**Background**

A machining company wants a floor-standing six-axis industrial robot arm that moves small workpieces between machines standing all round it. The arm reaches through the machines' loading doors. The tools are made for this arm, so its tool face may be the maker's own. Ten arms a year are planned.

**Goals**

- Carry 6 kg at the tool face, with 1,555 mm from the main vertical axis to the wrist centre.
- Serve stations all round, with no dead sector.
- Turn the three main axes at 100 degrees/s or more and the three wrist axes at 400 or more.
- Run continuously, speeding up or braking for half of each cycle.
- Return to a taught point within 0.1 mm.
- Reach 600 mm deep into an opening 250 mm square, with no electric cable hanging outside that part of the arm.
- Bring four 4 mm air lines at 6 bar to the forearm.
- Hold still when power fails, and know its position after a weekend switched off.
- Let the motors of the three main axes be changed while the links stay together.

**Constraints**

- Supply: 200 V from a separate cabinet, with 5,250 W of motors in all. The arm must unplug from its cables.
- Floor: a plain steel plate without holes. Fixings may be welded to it, but the arm itself must unscrew.
- Mass: 220 kg at most, with anything that it stands on. A workshop crane lifts the arm in.
- Environment: indoors, with dust and oil mist, and no washing down.
- Maker: a small machine-building shop that assembles each arm by hand. No dies or permanent moulds may be made for it.

The designer's answer:

## What a stretched arm asks of its joints

The worst static case is the arm held out level. I estimate the moving links at 19 kg (upper arm), 24 (elbow), 16 (forearm) and 4 (wrist). About the shoulder, J2:

9.81 × (19 × 0.33 + 24 × 0.68 + 16 × 1.12 + 4 × 1.45 + 6 × 1.55) = 546 N m.

The payload is only a sixth of this, so light links matter more than a light gripper.

## Splitting 1,555 mm

The shoulder stands 130 mm ahead of the main axis, the upper arm is 650 mm, and the forearm runs 760 mm ahead of the elbow and 150 above it. Stretched, that gives 130 + 650 + √(760² + 150²) = 1,555 mm. With the shoulder on the main axis, the links would be 130 mm longer. Wrist and payload alone would then add 10 × 9.81 × 0.13 = 13 N m at J2.

| Choice | Taken | Rejected, and why |
|---|---|---|
| Elbow drive | Motor and reducer in the elbow: 8.1 kg × 9.81 × 0.65 = 52 N m at J2 | Motor on the turret with a parallel link: saves that torque, but adds a rod and its bearings and restricts folding |
| J5 drive | Motor crosswise in the forearm, with a belt | Motor on the J5 axis: 112 mm behind a reducer that ends 68 mm from the centre makes 180, and the door allows 125 |
| J6 drive | Motor on the tool axis, its tail in the wrist drum | Bevel gears from the forearm: 0.68 kg less at the wrist saves less than 10 N m at J2, and each pair needs shimming |
| J1 reducer | Hollow cycloidal unit | The J2 strain wave unit: its bearing allows 759 N m of tilt, and J1 sees an estimated 880 when J2 alone ramps |

## Six drives

Rated torque is the motor's torque times the ratio at 68 to 75% efficiency, or the reducer's limit if that is lower.

| Axis | Motor, ratio | Needed, N m | Rated / peak, N m | Degrees/s |
|---|---|---|---|---|
| J1 | 2 kW, 130 | 590 to accelerate | 490 / 1,225 | 140 |
| J2 | 2 kW, 160 | 546 to hold | 688 / 1,530 | 112 |
| J3 | 750 W, 120 | 165 to hold | 215 / 617 | 180 |
| J4 | 200 W, 66.7 | 9 to hold, wrist bent | 29 / 89 | 450 |
| J5 | 200 W, 50 | 9 to hold | 21 / 44 | 450 |
| J6 | 100 W, 50 | depends on the tool | 7 / 23 | 522 |

Links and payload are about 72 kg m² round J1 at full reach. Reaching 140 degrees/s in 0.3 s is 8.1 rad/s², hence 590 N m for the links. J6 holds 6 kg with its centre up to 7 / (6 × 9.81) = 0.119 m off the axis. With 0.5 s ramps for half the cycle, J2 needs an estimated 570 N m rms.

Every motor has a spring-applied brake and a multi-turn encoder. Two lithium cells in the box behind the base keep the turn counts. Each has its own diode, so one can be changed while the other holds.

## A full turn with a hard stop

On J1, a fixed stop as wide as the dog's 24 mm horn, met by a 28 mm striker at 134 mm radius, would block 2 × asin(26/134) = 22 degrees. That is a dead sector. Instead, the striker pushes a loose steel dog along a curved track in the base. The dog can swing 14 degrees either way, so the turret makes its full ±180 degrees and meets a urethane buffer 3 degrees later.

J2 and J3 have cast lugs with buffers that meet stop screws. J4 has a stop screw.

## Castings where the shape is deep, bar and sheet elsewhere

At ten a year without permanent moulds, sand casting suits the five large links. It asks for 1 degree of draft and 3 mm of machining stock.

The elbow and all beyond it hang to one side of the upper arm. That twists it with about 50 × 9.81 × 0.24 = 118 N m. The arm is therefore a 138 mm wide channel with a cored box, 112 mm wide inside, under its floor. An open channel would be simpler to mould, but twists far more easily.

| Pieces | Material | Process |
|---|---|---|
| Base | cast iron | sand cast, milled; weight here loads no joint |
| Turret, upper arm, elbow housing, forearm | A356, T6 | sand cast, milled |
| Reducer mounts, motor flanges, roll disc, roll tube, cable tower, wrist drum, connection base | 6061-T6 | turned, then milled or drilled |
| Junction box and plate, roll plate, side covers, fitting plate, cable bar | 6061-T6 | milled |
| Guard, hatch, flat covers, conduit plate, tower ring | 5052-H32 | laser cut |
| Connector box, hood, lid | DC01 | laser cut; box and hood folded |
| Riser plate and bars, J4 motor plate | S235 | laser cut; riser welded |
| Pinion | 16MnCr5 | turned, hobbed, case-hardened, bore ground |
| Cable tube, hollow ring | C45 | turned; tube hardened and ground at its seal |
| Stop dog, sliding plate, tension block | C45 | milled |
| Gaskets, grommets | NBR | laser cut |
| Stop buffers | TPU | sawn from bar |
| Rating and index plates | stainless 304 | laser cut |
| Battery board | FR4 | etched, assembled |

Motors, reducers, belts, pulleys, bearings, seals, connectors and fittings are bought.

## Eighteen lines through turning joints

Fourteen cables and four air tubes rise through a 48 mm bore on the J1 axis and fill 27% of it. A grommet in the base and one in a tower on the turret leave 0.9 m to twist, or 200 degrees a metre. The lines are rated for 360.

Twelve lines go on in a 40 mm conduit along the upper arm. Eight of them pass the hollow J4 reducer inside a 24 mm tube. There, 170 degrees over 0.5 m makes 340 degrees a metre, which is close to the limit. The J6 leads loop round J5 under a side cover.

The arm's loom ends at plugs on the turret, so it can be changed without disturbing the base's.

## Standing on a plain floor

A 16 mm plate with four M16 threads is welded to six crossed bars, and the bars to the floor. The arm unscrews from above. The most tilt that J1's bearing allows, 1,764 N m, pulls hardest along a diagonal of the screws' 315 mm square: 1,764 / 0.445 = 4.0 kN on one anchor screw.

## Order of assembly, and of repair

1. Screw the J1 reducer to the turret, then the base to the reducer. Fit the cable tube, tower and J1 motor.
2. Fit the J2 mount, reducer and motor, then the upper arm.
3. Build the elbow with its J3 drive, hang it on the arm, and add the J4 drive.
4. Build the forearm and wrist on the bench and bolt them on.
5. Draw in the looms, close the covers, fold the arm to J2 = −70 and J3 = 80 degrees, lift it by its four M12 eyes from a spreader, and bolt it down.

The J1 pinion is 45 mm across and lifts out with its motor through a 52 mm bore. The J2 and J3 motors come out with their wave generators while the links stay on.

Their brakes come out too, so two hardened and ground steel pins, 6 mm thick and 80 mm long, must go with each arm. The parts list doesn't have them yet. Before either motor is unscrewed, the arm is set upright with the forearm level, and the pins lock J2 and J3 through their zero-setting holes. Each joint then holds 165 N m. J3's pin sits closer in, at 99 mm radius, and carries 165 / 0.099 = 1.7 kN, or 59 N/mm² in shear. Bending governs: 4.5 mm from the middle of the mount's flange to the arm gives about 350 N/mm², hence the hardening. If a motor fails in another pose, its brake keeps the joint there, and the crane must carry all that lies beyond that joint until the new motor is screwed in.

## Check against the brief

| Target | Verdict |
|---|---|
| 6 kg at 1,555 mm | Met: J2 holds at 79% of its rating |
| No dead sector | Met: ±180 degrees |
| 100 and 400 degrees/s | Met one axis at a time, at 112 and 450; missed when the main axes move together at full reach |
| Half the cycle in ramps | J1: 590 × √0.5 = 417 of 490 N m, without its motor's rotor; J2: 570 of 688 N m, estimated; to be tested. J3 to J6 must still be worked out |
| 0.1 mm repeatability | To be tested. The J1 gears' 0.15 mm of play is 0.085 mm at the wrist centre, and each arc minute of lost motion in the J1 reducer adds 0.45 mm, so points should be approached from one side. The reducer's maker must give its figure |
| 250 mm opening, 600 mm deep | Met with the wrist straight: 675 mm from tool face to elbow, 215 mm wide, and 238 mm across as it rolls, which leaves 6 mm on each side; cables inside |
| Four air lines, 6 bar | Met: fittings rated 10 bar |
| Hold and remember position | Six brakes and two cells fitted; brake torque and cell life to be tested |
| Main motors changed with links together | Met, but the arm must be hung from the crane first, or pinned once the pins are listed: the J2 and J3 brakes come out with their motors |
| 200 V, 5,250 W, unplugs | Met: 2 × 2,000 + 750 + 2 × 200 + 100 = 5,250 W; one connector and one air coupling |
| Plain floor, arm unscrews | Met: 4.0 kN on an M16 screw with a proof load of 152 kN |
| 220 kg, crane lift | Met on an estimate of 150 + 29 = 179 kg; to be weighed |
| Dust and oil mist | Gaskets, seals and sealant fitted; to be tested |
| No dies or permanent moulds | Met |

What these choices cost (the first and third points stay open):

- **Joint moves at full reach.** With J1, J2 and J3 all ramping at top speed, the tilting moments reach an estimated 1,826, 1,206, 635 and 423 N m at J1 to J4. Their bearings allow 1,764, 759, 450 and 258. Until the ramps or reducers are settled, the cabinet's planner must slow such moves.
- **Folding.** The controller lowers J3's end from 80 to 45 degrees as the arm leans forward, to keep the forearm and wrist off the turret and base.
- **J5 and J6 have no hard stop.** Only the controller keeps J5 from straining the J6 leads. A risk assessment must settle whether J5 needs a stop.
- **Tool face.** It is the J6 reducer's own output, with six M4 on a 23 mm circle. A standard robot gripper needs an adapter.

## Still to do

The model below doesn't have this yet, and it holds up its release:

- Work out ramps that let J1, J2 and J3 reach 100 degrees/s together at full reach within the limits of all four bearings. They lengthen the cycle; if none suffices, larger reducers are needed, and the castings change with them.
- Add the two locking pins to the parts list.
- Work out the rms torques of J3 to J6 with ramps for half the cycle.
- Settle by a risk assessment whether J5 needs a hard stop, and add one if it does.

design.py (build123d, millimetres) builds the pieces and their assembly, and ends with product, the parts list, where each made piece names the folder of its shop programs. Its other words: bodies: what moves as one, the first standing still; joins: how the copies of a body hold; joints: a tree, each at 0 in the pose drawn; lifts_off: kept on by its weight, or free to be pulled out; stops: copies that meet at the end of a range; couples: gears, screws, belts and cables; followers: pushed along until they touch; cables: drawn only; order: each copy with the way it comes from, and how far; show: about six seconds of the product at work; stands: false if it is held, hung or bolted down; mounted: what a wall, door or bench holds; pushed: stays until it is moved on; yearly: how many are made in a year; spec: the ratings, loads, sizes and flows of such a product; drives: what moves each axis; tools: tool points with their payload; unit: two parts of one bought reducer or screw. Part 1 of 6:

FILE: design.py
"""Six-axis jointed robot arm: 6 kg payload, 1,555 mm to the wrist centre.

Castings and the plates on them are drawn in the frame of their link, in which the robot faces -y and the pitch axes run along x.
Turned pieces and bought units are drawn about their own z.
"""
import math
from functools import cache
from typing import NamedTuple

from build123d import *


# ---------------------------------------------------------------- Axes and pose
SHOULDER_OUT, SHOULDER_UP = 130, 445  # J2 from J1 and from the underside of the foot
ARM = 650  # J2 to J3
ELBOW_UP, REACH = 150, 760  # J4 above J3, and J5 ahead of J3
FOREARM = 540  # rear flange to J5
POSE = {"J1": 0, "J2": -16, "J3": 23.5, "J4": 4, "J5": 43, "J6": 0}  # from the arm upright and the forearm square to it
TRAVEL = {"J1": (-180, 180), "J2": (-85, 140), "J3": (-138, 80), "J4": (-170, 170), "J5": (-115, 115), "J6": (-360, 360)}
STOP_MARGIN = 3  # degrees from the end of a range to the first touch of its buffer

# ---------------------------------------------------------------- Shop sizes
STOCK, DRAFT, BLEND = 3, 1, 4  # machining stock, draft and inside corners of the castings
SLOPE = math.tan(math.radians(DRAFT))
FIT, LEAD = 0.04, 0.5  # what comes off a spigot; lead-in chamfer
LOOSE_FIT = 0.16  # what comes off a spigot that the mill circles, and off the hollow ring, which its bearing centres before it is screwed down
PILOT_FIT = 0.02  # what comes off a spigot that centres a motor on its wave generator
RUN = 0.1  # radial gap between the moving parts of a bought unit
DOWEL, DOWEL_L = 6, 16  # ISO 2338
DOWEL_SLOT, DOWEL_PLAY = 8, 0.02  # the length of the slot for a dowel that only clocks, and its play across: F8 for the m6 pin
EDGE_BREAK = 0.3  # on the cut edges that a hand meets
SHEET, BEND_R = 2, 2
CLINCH_HOLE = 5.4  # self-clinching nut M4
HOUSING_PRESS = 0.02  # the wrist bearing's seat is M7
PITCH = {3: 0.5, 4: 0.7, 5: 0.8, 6: 1, 8: 1.25, 10: 1.5, 12: 1.75, 14: 2, 16: 2, 20: 1.5}  # M20 is the fine thread of a socket
TAP_DRILL = {3: 2.5, 4: 3.3, 5: 4.2, 6: 5, 8: 6.8, 10: 8.5, 12: 10.2, 14: 12, 16: 14, 20: 18.5}
CLEARANCE = {3: 3.4, 4: 4.5, 5: 5.5, 6: 6.6, 8: 9, 10: 11, 12: 13.5, 14: 15.5, 16: 18}
COUNTERBORE = {3: 6, 4: 7.5, 5: 10, 6: 11, 8: 15, 10: 18, 12: 20, 14: 24, 16: 26}
HEAD = {3: 5.5, 4: 7, 5: 8.5, 6: 10, 8: 13, 10: 16, 12: 18, 14: 21, 16: 24}  # ISO 4762
HEX_KEY = {3: 2.5, 4: 3, 5: 4, 6: 5, 8: 6, 10: 8, 12: 10, 14: 12, 16: 14}
NUTS = {5: (8, 4.7), 6: (10, 5.2)}  # ISO 4032: across flats, height
WASHERS = {4: (4.3, 9, 0.8), 5: (5.3, 10, 1), 6: (6.4, 12, 1.6), 10: (10.5, 20, 2), 14: (15, 28, 2.5)}  # ISO 7089, 300 HV
DRILL_POINT = 140


# ---------------------------------------------------------------- Motors and reducers
class Servo(NamedTuple):
    """AC servo motor: the flange's face is z = 0, the shaft points up and the sockets face +y."""
    name: str
    frame: float
    pilot: float
    pilot_h: float
    pcd: float
    screw: int
    flange: float
    shaft: float
    shaft_l: float
    key: float
    end_screw: int
    stator: float
    brake: float
    encoder: float
    grams: float
    seal: tuple = ()  # the lip seal on the shaft of a motor that faces grease: bore, outside, width


LARGE = Servo("AC servo motor 2 kW 200 V 12 A 6.4 N m, 120 frame, with oil seal, 24 V brake and absolute encoder", 120, 110, 5, 130, 8, 12, 19, 55, 6, 6, 160, 55, 45, 8400, (25, 40, 7))
MEDIUM = Servo("AC servo motor 750 W 200 V 4 A 2.4 N m, 80 frame, with oil seal, 24 V brake and absolute encoder", 80, 70, 3, 90, 5, 8, 19, 35, 6, 6, 92, 37, 20, 3100, (25, 40, 7))
SMALL = Servo("AC servo motor 200 W 200 V 1.6 A 0.64 N m, 60 frame, with 24 V brake and absolute encoder", 60, 50, 3, 70, 4, 6, 11, 30, 4, 4, 58, 36, 18, 1300)
TINY = Servo("AC servo motor 100 W 200 V 1.1 A 0.32 N m, 38 frame, with oil seal, 24 V brake and absolute encoder", 38, 30, 3, 45, 3, 6, 8, 25, 3, 3, 68, 30, 20, 680, (10, 22, 7))
SHOULDER_GAP = 0.5  # a hub on a motor's shaft stands this far past its end, so that the end screw clamps it
SOCKET_X, POWER_SOCKET, SIGNAL_SOCKET = 190, 28, 20  # round sockets of the large motor: the first behind its face; their threads
POWER_SOCKET_UP, SIGNAL_SOCKET_UP, SOCKET_L = 96, 68, 10
PLUG_RISE, PLUG_BEND, PLUG_TAIL, SIGNAL_PLUG_L = 34, 18, 30, 68
SMALL_SOCKET, SMALL_SOCKET_PITCH, SMALL_SOCKET_RISE, SMALL_SOCKET_L, SMALL_PLUG, SMALL_PLUG_L = 10, 0.75, 1, 6, 13, 22  # on the other motors, and on the brake of a large one


class Wave(NamedTuple):
    """Housed strain wave unit: the flange's rear face is z = 0 and the output looks up."""
    name: str
    ratio: int
    od: float
    flange: float
    pcd: float
    screws: int
    screw: int
    body: float
    length: float
    proud: float
    output: float
    out_pcd: float
    out_screws: int
    out_screw: int
    bore: float
    cup: float
    spigot: float
    spigot_h: float
    ring: tuple
    grams: tuple  # housing, flexspline, wave generator


WAVE_2 = Wave("strain wave reducer, housed high-torque unit 50 with Oldham hub, 160 to 1, 688 N m", 160, 190, 16, 174, 12, 8, 158, 85, 5, 118, 92, 8, 14, 40, 127, 140, 4, (148, 3), (4900, 2500, 1500))
WAVE_3 = Wave("strain wave reducer, housed unit 40 with Oldham hub, 120 to 1, 294 N m", 120, 160, 16, 144, 8, 8, 127, 66.5, 5, 96, 76, 8, 10, 32, 102, 112, 4, (120, 3), (2950, 1350, 700))
WAVE_5 = Wave("strain wave reducer, housed unit 17 with input shaft, 50 to 1, 21 N m", 50, 79, 8, 71, 6, 4, 63, 37, 3, 38, 27, 6, 5, 10, 43, 58, 11, (), (600, 115, 85))
WAVE_6 = Wave("strain wave reducer, housed unit 14 with Oldham hub, 50 to 1, 7 N m", 50, 73, 7, 65, 6, 4, 57, 33, 0.5, 31, 23, 6, 4, 11, 35, 38, 3, (51, 1.5), (425, 65, 30))  # tool face: 6 x M4 and a pin hole 3 H7 on 23, bore 11 H7

# Hollow strain wave unit of J4, from the rear face of the roll plate
WAVE_4, WAVE_4_RATIO = "strain wave reducer, housed unit 25 with hollow input shaft, bore 29, ratio 50, 39 N m", 50
W4_OD, W4_FLANGE, W4_PCD, W4_BODY, W4_BACK, W4_FRONT = 115, 9, 102, 90, -36.5, 9
W4_OUTPUT, W4_OUT_Z, W4_OUT_PCD = 76, 12, 57
W4_BORE, W4_SHAFT, W4_INPUT, W4_INPUT_Z, W4_INPUT_PCD = 29, 35, 42, -42.5, 35.5

# Hollow cycloidal unit of J1, heights above the underside of the foot
CYCLOID, CYCLOID_RATIO = "cycloidal reducer, hollow two-stage unit 50C with centre gear, 32.5 to 1, 490 N m", 32.5
CASE_OD, CASE_BODY, CASE_SPIGOT, CASE_PCD = 222, 180, 176, 208
CASE_LOW, CASE_FLANGE, CASE_SEAT, CASE_TOP = 86, 113, 135, 143
CARRIER, CARRIER_Z, CARRIER_PCD, CARRIER_BORE = 150, 80, 118, 66
MODULE, PINION_TEETH, GEAR_TEETH = 1.5, 28, 112
PINION_BACKLASH, GEAR_BACKLASH = 0.12, 0.03  # what comes off a tooth; the pinion's flanks stay as hardened
GEAR_Z, GEAR_W = 162, 16
GEAR_CENTRES = MODULE * (PINION_TEETH + GEAR_TEETH) / 2
PINION_W, PINION_HUB, PINION_L = 22, 34, 50
GEAR_BEARING, GEAR_BEARING_Z = (65, 85, 10), 181  # 6813
TUBE_SEAL = (55, 80, 8)
TUBE_BORE, TUBE_TOP, TUBE_FLANGE, TUBE_FLANGE_T, TUBE_PCD, TUBE_RING = 48, 207, 84, 5, 70, (52, 1.5)
CARRIER_RING, CASE_RING, OUTPUT_RING = (86, 3), (182, 3), (50, 3)
W5_OUTPUT_RING = (13, 1.5)  # round the bore of the J5 output: it keeps the grease from the J6 motor

# Belts, HTD 3M, 9 wide
BELT_PITCH, BELT_W, BELT_BACK, BELT_LAND, BELT_TOOTH = 3, 9, 0.8, 0.38, 1.1
PULLEY_FACE, PULLEY_FLANGE, PULLEY_HUB, PULLEY_HUB_L, SET_SCREW = 10.3, 1.2, 28, 7.5, 5
WRIST_TEETH, WRIST_BELT, WRIST_CENTRES = 40, 120, 120
ROLL_MOTOR_TEETH, ROLL_TEETH, ROLL_BELT, ROLL_BELT_ANGLE = 42, 56, 93, -50

# ---------------------------------------------------------------- Riser and base
RISER, RISER_T = 380, 16
RISER_BAR_H, RISER_BAR_T, RISER_PITCH, RISER_SLOT = 55, 12, 85, 12.6
FOOT, FOOT_H, FOOT_R, ANCHORS = 370, 27, 10, 315  # 4 x M16
DRUM_R, DRUM_WALL, BASE_H = 183, 11, 146.5
DECK_LOW, DECK_TOP, DECK_PAD_R = 66, 79, 82
DECK_UNDER, DECK_SEAT = 63, 83
BASE_RIBS, BASE_RIB_T, BASE_RIB_LOW = 6, 10, 36
REAR_PAD_W, REAR_WINDOW = 150, (96, 32, 60)  # width, bottom, top
RECESS_W, RECESS_H, RECESS_DEEP = 70, 23, 4
RATING_W, RATING_H, LABEL_T, LABEL_R = 54, 20, 1, 1.5
INDEX_ANGLE, INDEX_W, INDEX_H, BASE_INDEX_H, INDEX_R = -107, 10, 22, 8, 180
# The stop of J1 lies inside the drum: a striker on the turret pushes a dog along a track, and the dog meets a buffer just past half a turn
TRACK_R, TRACK_Z, TRACK_KERB, TRACK_END, TRACK_CORNER = (106, 154), (82, 100), 12, 25, 8
DOG_SPAN, DOG_PLAY, DOG_TOP, HORN_R, HORN_W, HORN_TOP = 32, 0.3, 102, (116, 153), 24, 130
STRIKER_R, STRIKER_BOSS, STRIKER_SLEEVE = 134, 36, (17, 28, 15)
BUFFER, DOG_BUFFER_L = (30, 20), 40  # the section of the urethane bar that all buffers are cut from
OUTLET_R, OUTLET_D, OUTLET_Z, OUTLET_RIDGE, OUTLET_FACE, OUTLET_RING = 65, 8, 71.5, 22, 182, (12, 2)  # grease outlet under the J1 reducer
BOX_W, BOX_LOW, BOX_TOP, BOX_BACK, BOX_FLANGE = 240, 30, 140, 285, 18
CONNECTOR_Z, CONNECTOR, CONNECTOR_CUT, CONNECTOR_SCREWS = 62, (140, 43), (108, 35), (130, 32)  # size 24B
SPARE_ENTRY, SPARE_ENTRY_Y, SPARE_ENTRY_Z = 20, 206, (50, 84)  # two spare cable entries in the side of the box, under black caps
AIR_PORT_Z, AIR_PORT, AIR_PORT_SCREWS, AIR_PORT_PITCH, AIR_TUBE = 114, 24, 40, 9, 4
EARTH_T, EARTH_L, HOOD_EARTH = 1, 20, (-86, 108)
GROMMET, GROMMET_T, GROMMET_SET, GROMMET_PITCH, GROMMET_AIR = (106, 30, 65), 10, 8.5, 11, (41, 4)  # width, bottom, top
DRAIN = 30  # in the riser's plate
CELL_ROWS, CELL_PINS, CELL_PEGS, CELL_PEG = (16, -3), 52, (46.5, 12), 2.6  # two AA holders
BOARD, BOARD_T, BOARD_Z, BOARD_SCREWS, STANDOFF_D, STANDOFF_L = (100, 56), 1.6, 102, (90, 46), 4.2, 8

# Harness
AIR_PORTS = 4
AIR_LINES = [f"air {k + 1}" for k in range(AIR_PORTS)]
LINES = {  # diameters, in their order round the cable tower
    "J2 power": 9, "J2 encoder": 8, "J2 brake": 4, "J1 brake": 4, "J1 power": 9, "J1 encoder": 8, "J3 encoder": 5, "J4 encoder": 5, "J5 encoder": 5, "J6 encoder": 5,
    "J3 power": 7, "J4 power": 5.5, "J5 power": 5.5, "J6 power": 5.5, **dict.fromkeys(AIR_LINES, AIR_TUBE)}
GRIP, SLIT = 0.5, 0.5  # a grommet's hole is so much under its line, and is slit to the edge
LOOP_Z, LOOP_R, LOOP = 18, 45, (-115, 15, -105)  # the slack loop under the base's deck: its left, rear and front runs
CLIP_BAND, CLIP_T, CLIP_LINER, CLIP_LEGS, CLIP_WIDE = 12, 0.8, 1.5, 1.8, 14.4  # rubber-lined P-clips


class Clip(NamedTuple):
    """P-clip: the loom runs along y above x = 0, and the screw is at +x."""
    d: float
    screw_x: float
    run: float
    arc: float

    def height(self):
        return self.d / 2 + CLIP_LINER + CLIP_T


ELBOW_CLIP, LOOM_CLIP = Clip(20, 18, 8, 299), Clip(15, 15.5, 6.7, 293)

# ---------------------------------------------------------------- Turret
SKIRT_Z, SKIRT_WALL, RIM_R, RIM_LOW, RIM_TOP, HUB_R = 149, 10, 203, 186, 202, 118
BLOCK_W, BLOCK_FRONT, BLOCK_BACK, BLOCK_TOP, TURRET_WALL = 300, -162, -45, 330, 14
BLOCK_FLAT, BLOCK_SWEEP = 120, (52, 3)  # the flat middle of its front, and how far the corners fall back at foot and top
PANELS, PANEL_LOW, PANEL_TOP, PANEL_DEEP = ((-108, 8), (30, 122)), 214, 300, 20
BOSS_R, BOSS_FACE, BOSS_BACK, TROUGH_R, TROUGH_START = 125, -178, -103, 110, -80
SIDE_WALL, EAR_END = 18, -142
GUSSET_END, GUSSET_BLEND = -40, 100  # where the trough's rear wall, whole at the boss, runs out beside the cable tower
MOTOR_PAD, MOTOR_PAD_Z, PINION_BORE, PINION_FLOOR = 128, 215, 52, 146
COLLAR_R, TOWER_SPIGOT, TOWER_BORE, TOWER_D, TOWER_HEAD, TOWER_HEAD_H, TOWER_TOP = 42, 64, 60, 68, 80, 16, 430  # the cable tower on the axis
TOWER_GROMMET, TOWER_GROMMET_T, TOWER_GROMMET_SET, TOWER_LINES_R, TOWER_PCD = 66, 12, 10, 22.5, 73
LIFT_BOSS, DECK_EYES, DECK_EYE_Z, WALL_EYE = 36, ((165, 10), (115, 135), (-115, 135)), 220, (-149, 12, 485)  # lifting eyes M12
JUNCTION_Y, JUNCTION_Z, JUNCTION_X = (-8, 106), (205, 331), (-169, -205)
JUNCTION_WALL, JUNCTION_LID, JUNCTION_PORT = 6, 4, (54, 283)
WINDOW_Y, WINDOW_Z, WINDOW_LIP, JUNCTION_PLATE_X, JUNCTION_PLATE_T = (8, 96), (228, 319), 9, -141, 5  # behind the junction box
JUNCTION_SOCKETS, JUNCTION_AIR, JUNCTION_SOCKET, JUNCTION_HEX = ((35, 291), (69, 291)), (52, 254), 23, (27, 4)
CONDUIT, FITTING_BORE, FITTING_AF = 40, 33, 46  # M40 x 1.5
FITTING_HEX, FITTING_BEND, FITTING_ANGLE, FITTING_TURN, FITTING_L = 6, 32, 45, 20, 14


class Mount(NamedTuple):
    """Cup that carries a reducer: its flange lies on the casting at z = 0. The motor's flange closes its rear, and the motor's face lies at back."""
    wave: Wave
    servo: Servo
    od: float
    flange: float
    cup: float
    seat: float
    rear: float
    plug: float
    back: float
    pcd: float
    screw: int
    start: float
    ear_angle: float
    ear_r: float
    ear_w: float
    stop: int
    zero: tuple  # radius of the pin hole for the joint's zero, and its angle from straight down, round the front

    def step(self):
        """The height at which the reducer's seat meets the bore for the motor's flange."""
        return self.seat - self.wave.spigot_h - 2

    def ring(self):
        return self.plug, 2

    def stop_gap(self):
        """The angle from the stop screw, at the end of the range, to the flank that carries the buffer."""
        return STOP_MARGIN + math.degrees(math.asin((LUG_BUFFER_L + HEAD[self.stop] / 2) / self.ear_r))


SHOULDER = Mount(WAVE_2, LARGE, 250, 9, 206, -38, -54, 150, -66, 228, 8, 15, 60, 123, 28, 14, (119, -30))
ELBOW = Mount(WAVE_3, MEDIUM, 210, 7, 174, -9, -24, 122, -31, 192, 6, 0, -75, 106, 24, 12, (99, 255))
EAR_BLEND, LUG_BUFFER_L = 9, 20
ZERO_PIN, TOOL_PIN = 6, 3  # a pin through two reamed holes sets a joint's zero
MOTOR_FLANGE_RIM, GREASE_OFFSET = 7, 8  # from the flange's spigot to its flats, and from the motor's side to a grease port

# ---------------------------------------------------------------- Upper arm
ARM_W, ARM_INNER, ARM_OUTER, ARM_PARTING, ARM_RIB = 138, -214, -304, -223, 12
ARM_FLAT, ARM_FLARE = (135, 497), 130  # where the ribs stand at full height; where the beam spreads to the lower hub
LOW_HUB_R, LOW_HUB_FACE, LOW_HUB_FLOOR, LOW_HUB_TIP = 110, -188, -252, -251
TOP_HUB_R, TOP_HUB_FACE, TOP_HUB_FLOOR, TOP_HUB_TIP, TOP_BOSS_R = 92, -143, -239, -225, 55
HUB_WALL, HUB_PILOT, HUB_SINK = 12, 3, 2
LOW_LUG_R, TOP_LUG_R, TOP_LUG_SPANS, TOP_LUG_END = 132, 113, (12, 29), -185
BOX_Z, BOX_BEAM_W, BOX_ROOF, BOX_RISE, BOX_RAMP, BOX_RAMPS = (110, 560), 112, 8, 8, 30, (135, 495)  # the closed box under the channel's floor
CORE_HOLES, CORE_HOLE = (195, 318, 436), 40
CLIP_Z, CLIP_X, CLIP_Y, CLIP_SCREWS = (245, 390), -261, 13, 54
GUARD_Z = (172, 458)
SADDLE_T, SADDLE_W = 1.5, 12

# ---------------------------------------------------------------- Elbow housing
BARREL_R, BARREL_LEFT, BARREL_RIGHT, ELBOW_WALL = 107, -135, 95, 11
FEED_TAPER = 3  # by which the barrel's wall thickens inward toward the risers
CHIN_W, CHIN_BLEND, LIP_Y, LIP_Z = 190, 12, -215, (36, 56)
CHIN_CURVE = ((-150, 14), (-84, -62))
HOOD_W, HOOD_FRONT, HOOD_BACK, HOOD_Z = 184, -177, 103, (70, 220)
COLLAR_W, COLLAR_BACK = 210, -128
SPINE_W, SPINE_TOP, SPINE_BACK, EYE_Y = 44, 233, -5, -25
SIDE_BOX_Z, SIDE_BOX_FRONT = (94, 199), -123
MOUTH_W, MOUTH_Z = 164, (67, 209)
PORT_PLATE = ((-87, 109), (74, 109), (74, 173), (6, 173), (6, 193), (-87, 193))
PORT_RIM, PORT_T, PORT, SPARE_PORT = 11, 3, (-48, 152), (11, 134)
MOTOR_COVER, MOTOR_COVER_PCD, MOTOR_COVER_HOLE = 204, 188, 170
HATCH_Y, HATCH_Z, HATCH, HATCH_OPENING, HATCH_SCREWS = HOOD_BACK + 4, 124, (172, 146), (156, 120), (150, 134)  # behind the J4 motor
ELBOW_CLIP_X, CLIP_POST_L = -68, 45
ROLL_PLATE_W, ROLL_PLATE_Z, ROLL_PLATE_T, ROLL_PLATE_SCREWS = 214, (-91, 66), 14, 190
ROLL_DISC, ROLL_DISC_BACK, ROLL_DISC_BOSS, ROLL_EAR_R, ROLL_EAR_W, ROLL_STOP_R, ROLL_ZERO_R = 156, 16, 86, 91, (28, 10), 89, 83
ROLL_DISC_FACE = REACH - FOREARM + HOOD_FRONT
ROLL_TUBE, ROLL_TUBE_BORE, ROLL_TUBE_FLANGE, ROLL_TUBE_FLANGE_T, ROLL_TUBE_PCD = 27, 24, 48, 3, 38
PILLARS, PILLAR_L, PILLAR_STUD, MOTOR_PLATE_T = ((68, -6), (68, 23), (-2, -70)), 60, 10, 4
ECCENTRIC, ECCENTRIC_AF, ECCENTRIC_H = 11, 13, 4  # on the last pillar; it moves the J4 motor to tension the belt
MOTOR_PLATE = ((-14, -81, 4), (76, -81, 4), (76, 32, 6), (58, 32, 6), (45, -12, 8), (10, -18, 6), (-14, -55, 8))
SLOT_PLAY = 3  # travel of a motor for its belt

# ---------------------------------------------------------------- Forearm and wrist
HEIGHT, WIDTH, BODY_L, FOREARM_WALL = 130, 128, 315, 9
FORK_GAP, CROTCH, CROTCH_CHAMFER, CROTCH_BLEND = 92, 68, 17, 8
NECK, NECK_BORE, NECK_RIB, NECK_RIB_W = 84, 60, 14, 120
FLANGE, FLANGE_T, FLANGE_PCD, FLANGE_PILOT, FLANGE_PILOT_H = 150, 36, 110, 78, 3
SIDE_X, RECESS_Y = 55, 74
WINDOWS = ((85, 170, 66), (222, 345, 76))  # from, to, height
FEED_CHAMFER, FEED_PAD_T = 25, 5  # inside: full corners, through which the mould feeds the belt side's cheek, and a pad through which it feeds the air pad
AIR_Y, AIR_PLATE, AIR_PLATE_T, AIR_PAD_Z, AIR_PITCH = 170, (76, 64), 10, 69, 18
BAR_Y, BAR, BAR_PITCH = 268, (84, 12, 10), 36
COVER_T, COVER_WALL, COVER_PLATE, COVER_INSET, COVER_PITCH, GASKET_T, GASKET_SET = 27, 13, 6, 7, 100, 1, 0.8
COVER_X = WIDTH / 2 + GASKET_SET
CAP_L, CAP_W, CAP_T, CAP_WALL, CAP_PLATE = 117, 102, 15, 9, 3
CAP_LOW = COVER_T + GASKET_SET
WRIST_MOTOR_X, WRIST_SEAT_X, WRIST_PULLEY_X = -72, -60, -82
SLIDE_Y, SLIDE_W, SLIDE_T, SLIDE_FOOT, SLIDE_INSIDE, SLIDE_WALL, SLIDE_END = (88, 182), 100, 9, 8, 70, 4, 10
TENSION_Y, TENSION_W, TENSION_X = (191, 209), 40, -68
WRIST_BEARING, WRIST_BEARING_X, CHEEK_BORE = (80, 100, 10), 52, 94  # 6816
DRUM, DRUM_W, DRUM_OPENING, DRUM_SEAT = 118, 88, 54, 38
CHAMBER_X, CHAMBER_H, CHAMBER_END = (-22, 28), 46, 36
RING_X, RING_SHOULDER, RING_BORE, RING_FLANGE_T, RING_PCD = (42, 70), 85, 72, 5, 62
CIRCLIP = (76.5, 2.5, 2.65)  # DIN 471 80: groove, thickness, groove width
WRIST_GROMMET_X, WRIST_LOOP_R, WRIST_LOOP_X, WRIST_ZERO_R = (52, 62), 36, (81, 89), 47  # the J6 leads' grommet and slack loop, and the pin hole of J5
NOSE, NOSE_BORE, NOSE_MOTOR, NOSE_END, NOSE_PCD, NOSE_RING = 78, 60, 85, 97, 68, (75, 1.5)
NOSE_MOUTH, RING_LEAD_ANGLE = 44, 20  # where the lead-in for the connection base's O-ring starts, and its slope to ISO 3601-2
NOSE_FLATS, NOSE_FLAT_L = 73, 9
TOOL_CAP_H = 4  # closes the floor of the tool's bore
TOOL_FACE = NOSE_END + WAVE_6.length

X, Y, Z = Vector(1, 0, 0), Vector(0, 1, 0), Vector(0, 0, 1)
UP = (Align.CENTER, Align.CENTER, Align.MIN)


# ---------------------------------------------------------------- Sketch and feature helpers
def polar(r, angle):
    return r * math.cos(math.radians(angle)), r * math.sin(math.radians(angle))


def bolts(pcd, count, start=0):
    return [polar(pcd / 2, start + 360 * k / count) for k in range(count)]


def grid(across, high):
    return [(a * across / 2, b * high / 2) for a, b in ((1, 1), (-1, 1), (-1, -1), (1, -1))]


def rect(u0, u1, v0, v1, r=0):
    return [(u0, v0, r), (u1, v0, r), (u1, v1, r), (u0, v1, r)]


def slot(u0, u1, r):
    return rect(u0 - r, u1 + r, -r, r, r)


def roundings(corners):
    """Start, middle and end of the arc at each corner (u, v, radius) of a closed outline."""
    points, arcs = [Vector(*c[:2]) for c in corners], []
    for k, (point, corner) in enumerate(zip(points, corners)):
        r = corner[2] if len(corner) > 2 else 0
        a, b = (points[k - 1] - point).normalized(), (points[(k + 1) % len(points)] - point).normalized()
        half = math.radians(a.get_angle(b)) / 2
        arcs.append((point + a * (r / math.tan(half)), point + (a + b).normalized() * (r / math.sin(half) - r), point + b * (r / math.tan(half))) if r else (point,) * 3)
    return arcs


def outline(corners):
    """The sketch of a closed outline with rounded corners."""
    arcs = roundings(corners)
    with BuildSketch() as sketch:
        with BuildLine():
            for (start, middle, end), following in zip(arcs, arcs[1:] + arcs[:1]):
                if (end - start).length > 1e-6:
                    ThreePointArc(start, middle, end)
                if (following[0] - end).length > 1e-6:
                    Line(end, following[0])
        make_face()
    return sketch.sketch


def prism(sketch, plane, start, end, taper=0, mode=Mode.ADD, end_r=0):
    """Extrudes a sketch from one offset of a plane to another; with a taper it narrows on the way, and end_r rounds its far end."""
    face = sketch.face()
    block = extrude(face if face.normal_at().Z > 0 else -face, abs(end - start), taper=taper, mode=Mode.PRIVATE).solid()
    if end_r:
        block = block.fillet(end_r, max(block.faces(), key=lambda side: abs(side.center().Z)).edges())
    add(plane.offset(start) * (block if block.center().Z * (end - start) > 0 else block.mirror(Plane.XY)), mode=mode)


def lofted(plane, *sections, mode=Mode.ADD):
    """Straight walls between outlines, each given as (offset of the plane, corners)."""
    add(loft([plane.offset(offset) * outline(corners) for offset, corners in sections], ruled=True, mode=Mode.PRIVATE), mode=mode)


def parted(sketch, left, right, mode=Mode.ADD):
    """A side outline, drafted both ways from the parting at x = 0."""
    with BuildPart() as both:
        prism(sketch, Plane.YZ, 0, left, DRAFT)
        prism(sketch, Plane.YZ, 0, right, DRAFT)
    add(both.part, mode=mode)


def turned(profile, plane=Plane.XY, mode=Mode.ADD):
    """Revolves a profile of (radius, height, corner radius) about a plane's normal."""
    add(plane * revolve(Plane.XZ * outline(profile), Axis.Z, mode=Mode.PRIVATE), mode=mode)


def sector(inner, outer, middle, span):
    """A piece of a ring; its middle counts from straight down, round the front."""
    with BuildSketch() as sketch:
        with BuildLine():
            arcs = [CenterArc((0, 0), r, -90 - middle - span / 2, span) for r in (inner, outer)]
            for end in (0, 1):
                Line(arcs[0] @ end, arcs[1] @ end)
        make_face()
    return sketch.sketch


def across(y=0, z=0):
    """The plane for a profile that is turned about a line along x; its heights are x."""
    return Plane((0, y, z), x_dir=Y, z_dir=X)


class Holes(NamedTuple):
    """Equal holes. kind: drill, tap, ream or bore; out points out of their mouths; sink is a counterbore's depth, or -1 for a countersink."""
    kind: str
    spots: list
    out: Vector
    d: float
    depth: float
    through: bool = False
    screw: int = 0
    sink: float = 0
    lead: float = 0

    def drilled(self):
        """Depth of the drill's full diameter."""
        return self.depth if self.through else self.depth + {"tap": 2.5 * PITCH.get(self.screw, 0), "ream": 1}.get(self.kind, 0)

    def drill_d(self):
        return TAP_DRILL[self.screw] if self.kind == "tap" else self.d - 0.2 * (self.kind == "ream")

    def profile(self):
        r, core = self.d / 2, self.drill_d() / 2
        if self.sink < 0:  # ISO 10642
            mouth = [(1.12 * self.screw + 1.2, 1.2), (r, r - 1.12 * self.screw)]
        elif self.sink:
            mouth = [(COUNTERBORE[self.screw] / 2, 0), (COUNTERBORE[self.screw] / 2, -self.sink), (r, -self.sink)]
        else:
            mouth = [(r + self.lead, 0), (r, -self.lead)] if self.lead else [(r, 0)]
        pointed = not self.through and self.kind != "bore"
        shank = [(core, -self.depth), (core, -self.drilled())] if pointed and core < r else []
        return [(0, mouth[0][1]), *mouth, (r, -self.depth), *shank, (0, -self.drilled() - pointed * core / math.tan(math.radians(DRILL_POINT / 2)))]

    def mouths(self, down=0):
        return [Plane(Vector(spot) - self.out * down, z_dir=self.out).location for spot in self.spots]

    def placed(self, frame):
        """The same holes in the coordinates of the piece that they are mounted on."""
        return self._replace(spots=[(frame * Pos(Vector(spot))).position for spot in self.spots], out=(frame * Pos(self.out)).position - frame.position)

    def tapped(self, depth, gap=0, through=False):
        """The threads that these clearance holes' screws go into."""
        return tapped([Vector(spot) - self.out * (self.depth + gap) for spot in self.spots], self.out, self.screw, depth, through)

    def clinched(self):
        """The holes in the sheet underneath, for these screws' self-clinching nuts."""
        return self.tapped(SHEET, through=True)._replace(kind="drill", d=CLINCH_HOLE)

    def threads(self):
        return [{"male": False, "d": self.screw, "pitch": PITCH[self.screw], "from": list(Vector(spot)), "to": list(Vector(spot) - self.out * self.depth)} for spot in self.spots]


def clear(spots, out, screw, depth, sink=0):
    return Holes("drill", spots, out, CLEARANCE[screw], depth, True, screw, sink)


def tapped(spots, out, screw, depth, through=False):
    return Holes("tap", spots, out, screw, depth, through, screw)


def dowelled(spots, out):
    return Holes("ream", spots, out, DOWEL, DOWEL_L / 2 + 1)


def bore(spot, out, d, depth, through=False, lead=LEAD):
    return Holes("bore", [spot], out, d, depth, through, lead=lead)


class Pocket(NamedTuple):
    """What a cutter clears between two offsets of a plane. An open one is a face, which the cutter runs off all round."""
    plane: Plane
    corners: list
    top: float
    floor: float
    open: bool = False


def dowel_slot(spot, out, toward, place=Location()):
    """It holds a dowel sideways, and leaves it free toward the pilot or the other dowel, so that their distance may scatter."""
    plane, run = Plane(place * frame(spot, out, Vector(toward) - Vector(spot))), (DOWEL_SLOT - DOWEL) / 2
    return Pocket(plane, slot(-run, run, (DOWEL + DOWEL_PLAY) / 2), 0, -DOWEL_L / 2 - 1)


def machine(*features):
    for feature in features:
        if isinstance(feature, Pocket):
            prism(outline(feature.corners), feature.plane, feature.top, feature.floor, mode=Mode.SUBTRACT)
        else:
            cutter = revolve(Plane.XZ * outline(feature.profile()), Axis.Z, mode=Mode.PRIVATE)
            with Locations(*feature.mouths()):
                add(cutter, mode=Mode.SUBTRACT)


def level(spots, z):
    return [(u, v, z) for u, v in spots]


def sideways(spots, x, y=0, z=0):
    return [(x, y + u, z + v) for u, v in spots]


def endways(spots, y, x=0, z=0):
    return [(x + u, y, z + v) for u, v in spots]


def frame(origin, z_dir, x_dir):
    return Plane(origin, x_dir=x_dir, z_dir=z_dir).location


def groove(ring):
    """Inner radius, outer radius and depth of the face groove for an O-ring (bore, cord)."""
    return ring[0] / 2 - 0.15 * ring[1], ring[0] / 2 + 1.2 * ring[1], 0.8 * ring[1]


def pilot_ring(servo):
    return servo.pilot, 2 if servo == LARGE else 1.5


def gland(ring, mouth, way):
    """The profile of the step at the mouth of a pilot bore, in which an O-ring is squeezed by a fifth."""
    r, outer, floor = ring[0] / 2, ring[0] / 2 + 1.35 * ring[1], mouth + way * groove(ring)[2]
    return [(outer, mouth), (outer, floor), (r + 0.3, floor), (r, floor + way * 0.3)]


def grommet_spot(name):
    """Where a line passes the base's window, from the window's middle."""
    if name in AIR_LINES:
        return grid(*(2 * size for size in GROMMET_AIR))[AIR_LINES.index(name)]
    k = list(LINES).index(name)
    return GROMMET_PITCH * (3 - k // 2), GROMMET_PITCH * (k % 2 - 0.5)


def ring_angles(names, start=0, web=0):
    """The angles of lines that lie side by side round a circle."""
    shares = [LINES[name] + web for name in names]
    return {name: start + 360 * (sum(shares[:k]) + shares[k] / 2) / sum(shares) for k, name in enumerate(names)}


def slit_sketch(edge, lines):
    """A grommet for lines given as (diameter, place, direction of the slit), which go into it sideways with their plugs on."""
    with BuildSketch() as sketch:
        add(outline(edge))
        for d, spot, angle in lines:
            with Locations(Pos(*spot) * Rot(0, 0, angle)):
                Circle((d - GRIP) / 2, mode=Mode.SUBTRACT)
                Rectangle(TOWER_GROMMET, SLIT, align=(Align.MIN, Align.CENTER), mode=Mode.SUBTRACT)
    return sketch.sketch


def belt_centres(teeth_1, teeth_2, belt):
    """Distance of two pulleys in a belt of so many teeth."""
    free, step = (belt - (teeth_1 + teeth_2) / 2) * BELT_PITCH, (teeth_1 - teeth_2) * BELT_PITCH / math.pi
    return (free + math.sqrt(free ** 2 - 2 * step ** 2)) / 4


# ---------------------------------------------------------------- Frames of the links, and of the units on them
BASE = Pos(0, 0, RISER_BAR_H + RISER_T)
TURRET = BASE * Rot(0, 0, POSE["J1"])
UPPER_ARM = TURRET * Pos(0, -SHOULDER_OUT, SHOULDER_UP) * Rot(POSE["J2"], 0, 0)
HOUSING = UPPER_ARM * Pos(0, 0, ARM) * Rot(POSE["J3"], 0, 0)
FORK = HOUSING * Pos(0, -REACH, ELBOW_UP) * Rot(0, POSE["J4"], 0)
WRIST = FORK * Rot(POSE["J5"], 0, 0)

J1_MOTOR = frame((0, GEAR_CENTRES, MOTOR_PAD_Z), -Z, -X)  # on the turret
J2_MOUNT = frame((BOSS_FACE, -SHOULDER_OUT, SHOULDER_UP), -X, -Y)  # on the turret
J2_OUTPUT = frame((BOSS_FACE - SHOULDER.seat, 0, 0), -X, -Y)  # on the upper arm
J3_MOUNT = frame((BARREL_LEFT, 0, 0), -X, -Y)  # on the elbow housing
J3_OUTPUT = frame((BARREL_LEFT - ELBOW.seat, 0, ARM), -X, -Y)  # on the upper arm
J2_UNIT, J2_MOTOR = (J2_MOUNT * Pos(0, 0, z) for z in (SHOULDER.seat, SHOULDER.back))
J3_UNIT, J3_MOTOR = J3_MOUNT * Pos(0, 0, ELBOW.seat), J3_MOUNT * Pos(0, 0, ELBOW.back) * Rot(0, 0, -90)
J4_PLATE = frame((0, HOOD_FRONT, ELBOW_UP), -Y, X)  # on the elbow housing
J4_DISC = frame((0, FOREARM + ROLL_DISC_FACE, 0), -Y, X)  # on the forearm
ROLL_CENTRES = belt_centres(ROLL_TEETH, ROLL_MOTOR_TEETH, ROLL_BELT)
ROLL_MOTOR_AT = polar(ROLL_CENTRES, ROLL_BELT_ANGLE)
J4_MOTOR = Pos(*ROLL_MOTOR_AT, -PILLAR_L - MOTOR_PLATE_T)  # on the roll plate
J5_UNIT = frame((WRIST_SEAT_X - WAVE_5.flange, 0, 0), X, Y)  # on the forearm, and its output on the wrist
J5_MOTOR = frame((WRIST_MOTOR_X, WRIST_CENTRES, 0), -X, Z)  # on the forearm
J6_NOSE = frame((0, 0, 0), -Y, X)  # on the wrist
J6_MOTOR = Pos(0, 0, NOSE_MOTOR) * Rot(0, 0, -90)  # on the connection base
J6_UNIT = Pos(0, 0, NOSE_END)  # on the connection base
COVER_SIDES = [frame((-COVER_X, 0, 0), -X, Y), frame((COVER_X, 0, 0), X, Y)]  # on the forearm


# ---------------------------------------------------------------- Screw patterns, each in the piece that the screws pass through
def motor_holes(servo):
    return clear(level(bolts(servo.pcd, 4, 45), -servo.flange), -Z, servo.screw, servo.flange)


def wave_holes(wave):
    return clear(level(bolts(wave.pcd, wave.screws), wave.flange), Z, wave.screw, wave.flange)


def output_spots(wave, z):
    return level(bolts(wave.out_pcd, wave.out_screws, 180 / wave.out_screws), z)


def output_dowel(wave):
    return [(wave.out_pcd / 2, 0, wave.length)]


def mount_holes(mount):
    return clear(level(bolts(mount.pcd, 12, mount.start), mount.flange), Z, mount.screw, mount.flange, -1)


def stop_hole(mount):
    return clear([(*polar(mount.ear_r, mount.ear_angle), mount.flange)], Z, mount.stop, mount.flange)


def motor_flange_holes(mount):
    """Midway between two of the reducer's screws, beside the motor."""
    angle = 180 / mount.wave.screws
    return clear(level([polar(mount.wave.pcd / 2, side + way * angle) for side in (0, 180) for way in (-1, 1)], mount.back), -Z, 6, mount.rear - mount.back)


def grease_ports(mount):
    """The nipple below the motor and the vent above it, whose screw is out while grease is pumped."""
    return tapped(level(bolts(mount.servo.frame + 2 * GREASE_OFFSET, 2, -90), mount.back), -Z, 6, mount.step() - LEAD - mount.back, True)


def clip_hole(clip):
    return clear([(clip.screw_x, 0, CLIP_LEGS)], Z, 5, CLIP_LEGS)


def hub_holes(wave, on_arm, floor):
    """They start at the seats of the washers."""
    grip = on_arm.position.X - wave.length - floor - HUB_SINK - WASHERS[wave.out_screw][2]
    return clear(output_spots(wave, wave.length + grip), Z, wave.out_screw, grip).placed(on_arm)


def washer_seats(holes):
    inside, outside, thickness = WASHERS[holes.screw]
    return Holes("bore", [spot + holes.out * (HUB_SINK + thickness) for spot in holes.spots], holes.out, outside + 1, HUB_SINK + thickness)


ANCHOR_HOLES = clear(level(grid(ANCHORS, ANCHORS), FOOT_H), Z, 16, FOOT_H, 6)
DRAIN_HOLE = Holes("drill", [(RISER_PITCH / 2, RISER_PITCH / 2, 0)], Z, DRAIN, RISER_T, True)
RISER_THREADS = ANCHOR_HOLES.tapped(RISER_T, through=True)
CARRIER_HOLES = clear(level(bolts(CARRIER_PCD, 9, 20), DECK_UNDER), -Z, 10, CARRIER_Z - DECK_UNDER)
CARRIER_DOWEL = [(*polar(CARRIER_PCD / 2, 40), CARRIER_Z)]
OUTLET_THREAD = tapped([(OUTLET_FACE, 0, OUTLET_Z)], X, 12, 16)
STRIKER_THREAD = tapped([(STRIKER_R, 0, CASE_SEAT)], -Z, 16, 34)
DOG_SWING = STOP_MARGIN + math.degrees(math.asin((HORN_W + STRIKER_SLEEVE[1]) / 2 / STRIKER_R))
TUBE_HOLES = clear(level(bolts(TUBE_PCD, 4, 45), DECK_UNDER - TUBE_FLANGE_T), -Z, 4, TUBE_FLANGE_T)
CASE_HOLES = clear(level(bolts(CASE_PCD, 8, 22.5), CASE_FLANGE), -Z, 8, CASE_SEAT - CASE_FLANGE)
GREASE_PORTS = tapped(level([polar(72, angle) for angle in (15, 165)], RIM_TOP - 1), Z, 6, RIM_TOP - 1 - GEAR_BEARING_Z, True)
LIFT_THREADS = tapped([*level(DECK_EYES, DECK_EYE_Z), WALL_EYE], Z, 12, 24)
TOWER_HOLES = clear(level(bolts(TOWER_PCD, 4, 45), TOWER_TOP + SHEET), Z, 3, SHEET)

BOX_FRONT, BOX_MID = FOOT / 2 + SHEET, (BOX_LOW + BOX_TOP) / 2
BOX_HOLES = clear(endways(grid(REAR_PAD_W - 26, 80), BOX_FRONT, z=BOX_MID), Y, 5, SHEET)
EARTH_HOLE = clear([(13 - REAR_PAD_W / 2, BOX_FRONT, BOX_MID)], Y, 5, SHEET)
HOOD_EARTH_HOLE = clear(endways([HOOD_EARTH], BOX_BACK), Y, 5, SHEET)
LID_HOLES = clear([(u, (FOOT / 2 + BOX_BACK) / 2 + v, BOX_TOP) for u, v in grid(BOX_W - 22, 60)], Z, 4, SHEET)
HOOD_HOLES = clear(endways(grid(BOX_W - 22, 70), BOX_BACK, z=BOX_MID), Y, 4, SHEET)
CONNECTOR_ON_HOOD, AIR_PORT_ON_HOOD = (frame((0, BOX_BACK, z), Y, X) for z in (CONNECTOR_Z, AIR_PORT_Z))
CONNECTOR_HOLES = clear(level(grid(*CONNECTOR_SCREWS), 4), Z, 4, 4)
AIR_PORT_HOLES = clear(level(bolts(AIR_PORT_SCREWS, 2), 4), Z, 4, 4)
BOARD_ON_BOX = frame((0, FOOT / 2 + STANDOFF_L, BOARD_Z), Y, -X)
BOARD_HOLES = Holes("drill", level(grid(*BOARD_SCREWS), BOARD_T), Z, 3.2, BOARD_T, True, 3)
INDEX = Rot(0, 0, INDEX_ANGLE)

JUNCTION_MID = (sum(JUNCTION_Y) / 2, sum(JUNCTION_Z) / 2)
JUNCTION_HOLES = clear(sideways(grid(JUNCTION_Y[1] - JUNCTION_Y[0] - 12, JUNCTION_Z[1] - JUNCTION_Z[0] - 12), JUNCTION_X[1], *JUNCTION_MID), -X, 4, JUNCTION_X[0] - JUNCTION_X[1], 4)
FITTING_ON_BOX = frame((JUNCTION_X[1], *JUNCTION_PORT), -X, -Z) * Rot(0, 0, FITTING_TURN)
JUNCTION_PLATE_FACE = JUNCTION_PLATE_X - JUNCTION_PLATE_T
JUNCTION_PLATE_HOLES = clear(sideways(grid(WINDOW_Y[1] - WINDOW_Y[0] - 14, WINDOW_Z[1] - WINDOW_Z[0] - 14), JUNCTION_PLATE_FACE, sum(WINDOW_Y) / 2, sum(WINDOW_Z) / 2), -X, 4, JUNCTION_PLATE_T)
SOCKET_THREADS = tapped(sideways(JUNCTION_SOCKETS, JUNCTION_PLATE_X), X, 20, JUNCTION_PLATE_T, True)
AIR_PORT_ON_PLATE = frame((JUNCTION_PLATE_FACE, *JUNCTION_AIR), -X, Y)
FITTING_ON_PLATE = frame((BARREL_LEFT - PORT_T, *PORT), -X, -Z)

LOW_HUB_HOLES = hub_holes(WAVE_2, J2_OUTPUT, LOW_HUB_FLOOR)
TOP_HUB_HOLES = hub_holes(WAVE_3, J3_OUTPUT, TOP_HUB_FLOOR)
GUARD_HOLES = clear(sideways(grid(ARM_W - ARM_RIB - 2, GUARD_Z[1] - GUARD_Z[0] - 24), ARM_OUTER - SHEET, z=sum(GUARD_Z) / 2), -X, 4, SHEET)
CLIPS_ON_ARM = [frame((CLIP_X, CLIP_Y, z), -X, -Y) for z in CLIP_Z]
CLIP_HOLES = clear(level(bolts(CLIP_SCREWS, 2), SADDLE_T), Z, 4, SADDLE_T)

PORT_MID = (sum(u for u, v in PORT_PLATE) / len(PORT_PLATE), PORT[1])
PORT_HOLES = clear([(BARREL_LEFT - PORT_T, u + math.copysign(6, PORT_MID[0] - u), v + math.copysign(6, PORT_MID[1] - v)) for u, v in PORT_PLATE[:3] + PORT_PLATE[4:]], -X, 4, PORT_T)
MOTOR_COVER_HOLES = clear(sideways(bolts(MOTOR_COVER_PCD, 6), BARREL_RIGHT + PORT_T), X, 4, PORT_T)
HATCH_HOLES = clear(endways(grid(*HATCH_SCREWS), HATCH_Y + PORT_T, z=HATCH_Z), Y, 4, PORT_T)
ROOF = Rot(0, -DRAFT, 0) * Pos(ELBOW_CLIP_X, PORT[0], 0)  # square to the drafted inside of the hood, above the loom
ROOF_Z, ROOF_T = MOUTH_Z[1] * math.cos(math.radians(DRAFT)), HOOD_Z[1] - 1 - MOUTH_Z[1]
CLIP_ON_POST = ROOF * frame((0, 0, ROOF_Z - CLIP_POST_L), -Z, Y)
POST_HOLE = clear([(0, ELBOW_CLIP.screw_x, ROOF_Z + ROOF_T)], Z, 5, ROOF_T, -1).placed(ROOF)
ROLL_PLATE_HOLES = clear([(side * ROLL_PLATE_SCREWS / 2, v, ROLL_PLATE_T) for side in (-1, 1) for v in (52, -20, -66)], Z, 6, ROLL_PLATE_T, -1)
ROLL_PLATE_DOWELS = [(ROLL_PLATE_SCREWS / 2, 28, 0), (-ROLL_PLATE_SCREWS / 2, -44, 0)]
W4_HOLES = clear(level(bolts(W4_PCD, 12, 15), -W4_FLANGE), -Z, 4, W4_FLANGE)
PILLAR_HOLES = clear(level(PILLARS, -PILLAR_L - MOTOR_PLATE_T), -Z, 6, MOTOR_PLATE_T)
ROLL_SEAT = ROLL_DISC_FACE - FLANGE_PILOT_H - 1
ROLL_DISC_HOLES = clear(level(bolts(W4_OUT_PCD, 12), ROLL_SEAT), Z, 4, ROLL_SEAT - W4_OUT_Z, ROLL_SEAT - W4_OUT_Z - 10)
ROLL_TUBE_HOLES = clear(level(bolts(ROLL_TUBE_PCD, 3, 15), ROLL_SEAT + ROLL_TUBE_FLANGE_T), Z, 3, ROLL_TUBE_FLANGE_T)
ROLL_PULLEY_Z = -PILLAR_L + 1 + PULLEY_HUB_L
ROLL_PULLEY_HOLES = clear(level(bolts(W4_INPUT_PCD, 6), ROLL_PULLEY_Z), -Z, 3, W4_INPUT_Z - ROLL_PULLEY_Z, 3)
ROLL_STOP = tapped([(ROLL_STOP_R, 0, ROLL_PLATE_T)], Z, 6, ROLL_PLATE_T, True)

FLANGE_HOLES = clear(level(bolts(FLANGE_PCD, 8, 22.5), ROLL_DISC_FACE + FLANGE_T), Z, 8, FLANGE_T)
FLANGE_DOWEL = [(0, FLANGE_PCD / 2, ROLL_DISC_FACE)]
COVER_R = HEIGHT / 2 - COVER_INSET
COVER_SPOTS = ([((BODY_L - 3 * COVER_PITCH) / 2 + k * COVER_PITCH, side * COVER_R) for k in range(4) for side in (-1, 1)]
               + [polar(COVER_R, angle) for angle in (135, 180, 225)] + [(BODY_L + u, v) for u, v in (polar(COVER_R, angle) for angle in (-45, 0, 45))])
COVER_HOLES = clear(level(COVER_SPOTS, COVER_T), Z, 3, COVER_T, 4)
CAP_R = (CAP_W - CAP_WALL) / 2
CAP_HOLES = clear(level([(-CAP_R, 0), (CAP_L / 2, CAP_R), (CAP_L + CAP_R, 0), (CAP_L / 2, -CAP_R)], CAP_LOW + CAP_T), Z, 3, CAP_T, 5)
W5_HOLES = clear(level(bolts(WAVE_5.pcd, WAVE_5.screws), 0), -Z, WAVE_5.screw, WAVE_5.flange)

W5_FACE = WRIST_SEAT_X - WAVE_5.flange + WAVE_5.length
DRUM_SPOTFACE = CHAMBER_X[0] + 4 - W5_FACE
DRUM_HOLES = clear(output_spots(WAVE_5, WAVE_5.length + DRUM_SPOTFACE), Z, WAVE_5.out_screw, DRUM_SPOTFACE, 8).placed(J5_UNIT)
RING_HOLES = clear(sideways(bolts(RING_PCD, 4, 45), RING_X[0] + RING_FLANGE_T), X, 4, RING_FLANGE_T)
NOSE_HOLES = clear(level([polar(NOSE_PCD / 2, angle) for angle in (75, 105, 255, 285)], NOSE_END), Z, 4, NOSE_END - DRUM_SEAT, 6)._replace(d=4.8)
SLIDE_X = WRIST_MOTOR_X - SLIDE_T
SLIDE_HOLES = clear(sideways(grid(64, SLIDE_W - 10), -SIDE_X - SLIDE_FOOT, sum(SLIDE_Y) / 2), -X, 4, SLIDE_FOOT)
TENSION_HOLES = clear(sideways(bolts(TENSION_W - 14, 2, 90), SLIDE_X, sum(TENSION_Y) / 2), -X, 4, -SIDE_X - SLIDE_X)
TENSION_BOLT = clear([(TENSION_X, TENSION_Y[1], 0)], Y, 5, TENSION_Y[1] - TENSION_Y[0])
AIR_TOP = AIR_PAD_Z + AIR_PLATE_T
AIR_HOLES = clear([(u, AIR_Y + v, AIR_TOP) for u, v in grid(AIR_PLATE[0] - 12, AIR_PLATE[1] - 10)], Z, 4, AIR_PLATE_T)
AIR_THREADS = tapped([((k - (AIR_PORTS - 1) / 2) * AIR_PITCH, AIR_Y, AIR_TOP) for k in range(AIR_PORTS)], Z, 5, AIR_PLATE_T, True)
INSIDE_H = HEIGHT / 2 + 1 - FOREARM_WALL
BAR_HOLES = clear([(k * BAR_PITCH, BAR_Y, -HEIGHT / 2) for k in (-1, 0, 1)], -Z, 4, HEIGHT / 2 - INSIDE_H, -1)
LOOM_ON_BAR = Pos(BAR_PITCH / 2 - LOOM_CLIP.screw_x, BAR_Y, BAR[2] - INSIDE_H)


# ---------------------------------------------------------------- Riser and base
RISER_EDGE = rect(-RISER / 2, RISER / 2, -RISER / 2, RISER / 2, 4)
RISER_BAR_L = RISER - 8


def make_riser_plate():
    with BuildPart() as plate:
        prism(outline(RISER_EDGE), Plane.XY, -RISER_T, 0)
        chamfer([edge for face in plate.faces().filter_by(Axis.Z) for edge in face.edges()], LEAD)
        machine(RISER_THREADS, DRAIN_HOLE)
    return plate.part


def riser_bar_sketch():
    """Notched to half its height, so that three bars lap three others."""
    with BuildSketch() as sketch:
        Rectangle(RISER_BAR_L, RISER_BAR_H)
        with Locations((0, RISER_BAR_H / 2)), GridLocations(RISER_PITCH, 0, 3, 1):
            RectangleRounded(RISER_SLOT, RISER_BAR_H + 2, 1, mode=Mode.SUBTRACT)
    return sketch.sketch


@cache
def make_riser_bar():
    with BuildPart() as bar:
        extrude(riser_bar_sketch(), RISER_BAR_T, dir=Z)
    return bar.part


def track_edge(inner, outer, run, corner):
    """A bend about J1 on the side -x, with a straight run at each end."""
    half = DOG_SPAN / 2 + DOG_SWING
    end = lambda r, side: (*tuple(Vector(r, side * run).rotate(Axis.Z, 180 + side * half))[:2], corner)
    apex = lambda r: (-r / math.cos(math.radians(half)), 0, r)
    return [apex(outer), end(outer, 1), end(inner, 1), apex(inner), end(inner, -1), end(outer, -1)]


def dog_track(inset=0):
    """The groove for the dog and its two buffers."""
    return track_edge(TRACK_R[0] + inset, TRACK_R[1] - inset, DOG_BUFFER_L - inset, max(TRACK_CORNER - inset, 0))


def outlet_ridge(mode):
    """It holds the grease way from under the reducer to the drum's side."""
    prism(outline(rect(-OUTLET_RIDGE / 2, OUTLET_RIDGE / 2, OUTLET_Z - OUTLET_RIDGE / 2 + 1, OUTLET_Z + OUTLET_RIDGE / 2 - 1, 8)), Plane.YZ, OUTLET_R, DRUM_R - DRUM_WALL / 2, mode=mode)


def base_outside():
    with BuildPart() as base:
        prism(outline(rect(-FOOT / 2 - STOCK, FOOT / 2 + STOCK, -FOOT / 2 - STOCK, FOOT / 2 + STOCK, FOOT_R + STOCK)), Plane.XY, -STOCK, FOOT_H, DRAFT)
        chamfer(base.faces().sort_by(Axis.Z)[-1].edges(), STOCK)  # what the mill leaves of it breaks the foot's upper edge
        top, inner = BASE_H + STOCK, DRUM_R - DRUM_WALL
        with BuildPart() as drum:
            turned([(0, 1), (DRUM_R + 9, 1), (DRUM_R + 9, FOOT_H), (DRUM_R + 1.1, FOOT_H, 7), (DRUM_R - 1.1, top), (inner - 1, top), (inner - 3.5, DECK_TOP, 8),
                    (DECK_PAD_R + 5, DECK_TOP, 4), (DECK_PAD_R, DECK_SEAT + STOCK), (0, DECK_SEAT + STOCK)])
            Box(FOOT + STOCK, FOOT + STOCK, 2 * top, mode=Mode.INTERSECT)
        with BuildPart():  # pad for the connector box
            prism(outline(rect(-REAR_PAD_W / 2, REAR_PAD_W / 2, DRUM_R - 40, FOOT / 2 + STOCK + 2, 4)), Plane.XY, -STOCK, BOX_TOP, DRAFT)
            Cylinder(inner + 2, 2 * top, mode=Mode.SUBTRACT)
        with BuildPart():  # kerbs of the dog's track
            lofted(Plane.XY, *((z, track_edge(TRACK_R[0] - TRACK_KERB + slant, DRUM_R, DOG_BUFFER_L + TRACK_END - slant, TRACK_CORNER)) for z, slant in ((DECK_TOP - 1, 0), (TRACK_Z[1], 1))))
            lofted(Plane.XY, (TRACK_Z[0] + STOCK, dog_track(STOCK + 1)), (TRACK_Z[1], dog_track(STOCK)), mode=Mode.SUBTRACT)
            Cylinder(inner + 2, 2 * top, mode=Mode.INTERSECT)
        outlet_ridge(Mode.ADD)
    return base.part


def base_room():
    """The hollow under the deck, between its ribs."""
    inner = DRUM_R - DRUM_WALL
    with BuildPart() as room:
        turned([(0, -30), (inner - 12, -30), (inner - 10, -STOCK), (inner - 10, FOOT_H - 6, 6), (inner - 1, FOOT_H + 8, 6), (inner - 2, DECK_LOW, 8),
                (DECK_PAD_R, DECK_LOW, 4), (DECK_PAD_R - 5, DECK_UNDER - STOCK), (0, DECK_UNDER - STOCK)])
        with BuildSketch(Plane.XY.offset(BASE_RIB_LOW)):
            with PolarLocations((DECK_PAD_R + DRUM_R) / 2, BASE_RIBS):
                RectangleRounded(DRUM_R - DECK_PAD_R - 4, BASE_RIB_T, 4)
        extrude(amount=DECK_TOP - BASE_RIB_LOW, mode=Mode.SUBTRACT)
        outlet_ridge(Mode.SUBTRACT)
    return room.part


def index_notch(top, floor):
    return Pocket(Plane(INDEX), rect(INDEX_R, INDEX_R + 12, -INDEX_W / 2 - 4, INDEX_W / 2 + 4, 4), top, floor)


BASE_EDGE = rect(-FOOT / 2, FOOT / 2, -FOOT / 2, FOOT / 2, FOOT_R)
GROMMET_EDGE = rect(-GROMMET[0] / 2, GROMMET[0] / 2, *GROMMET[1:], 9)
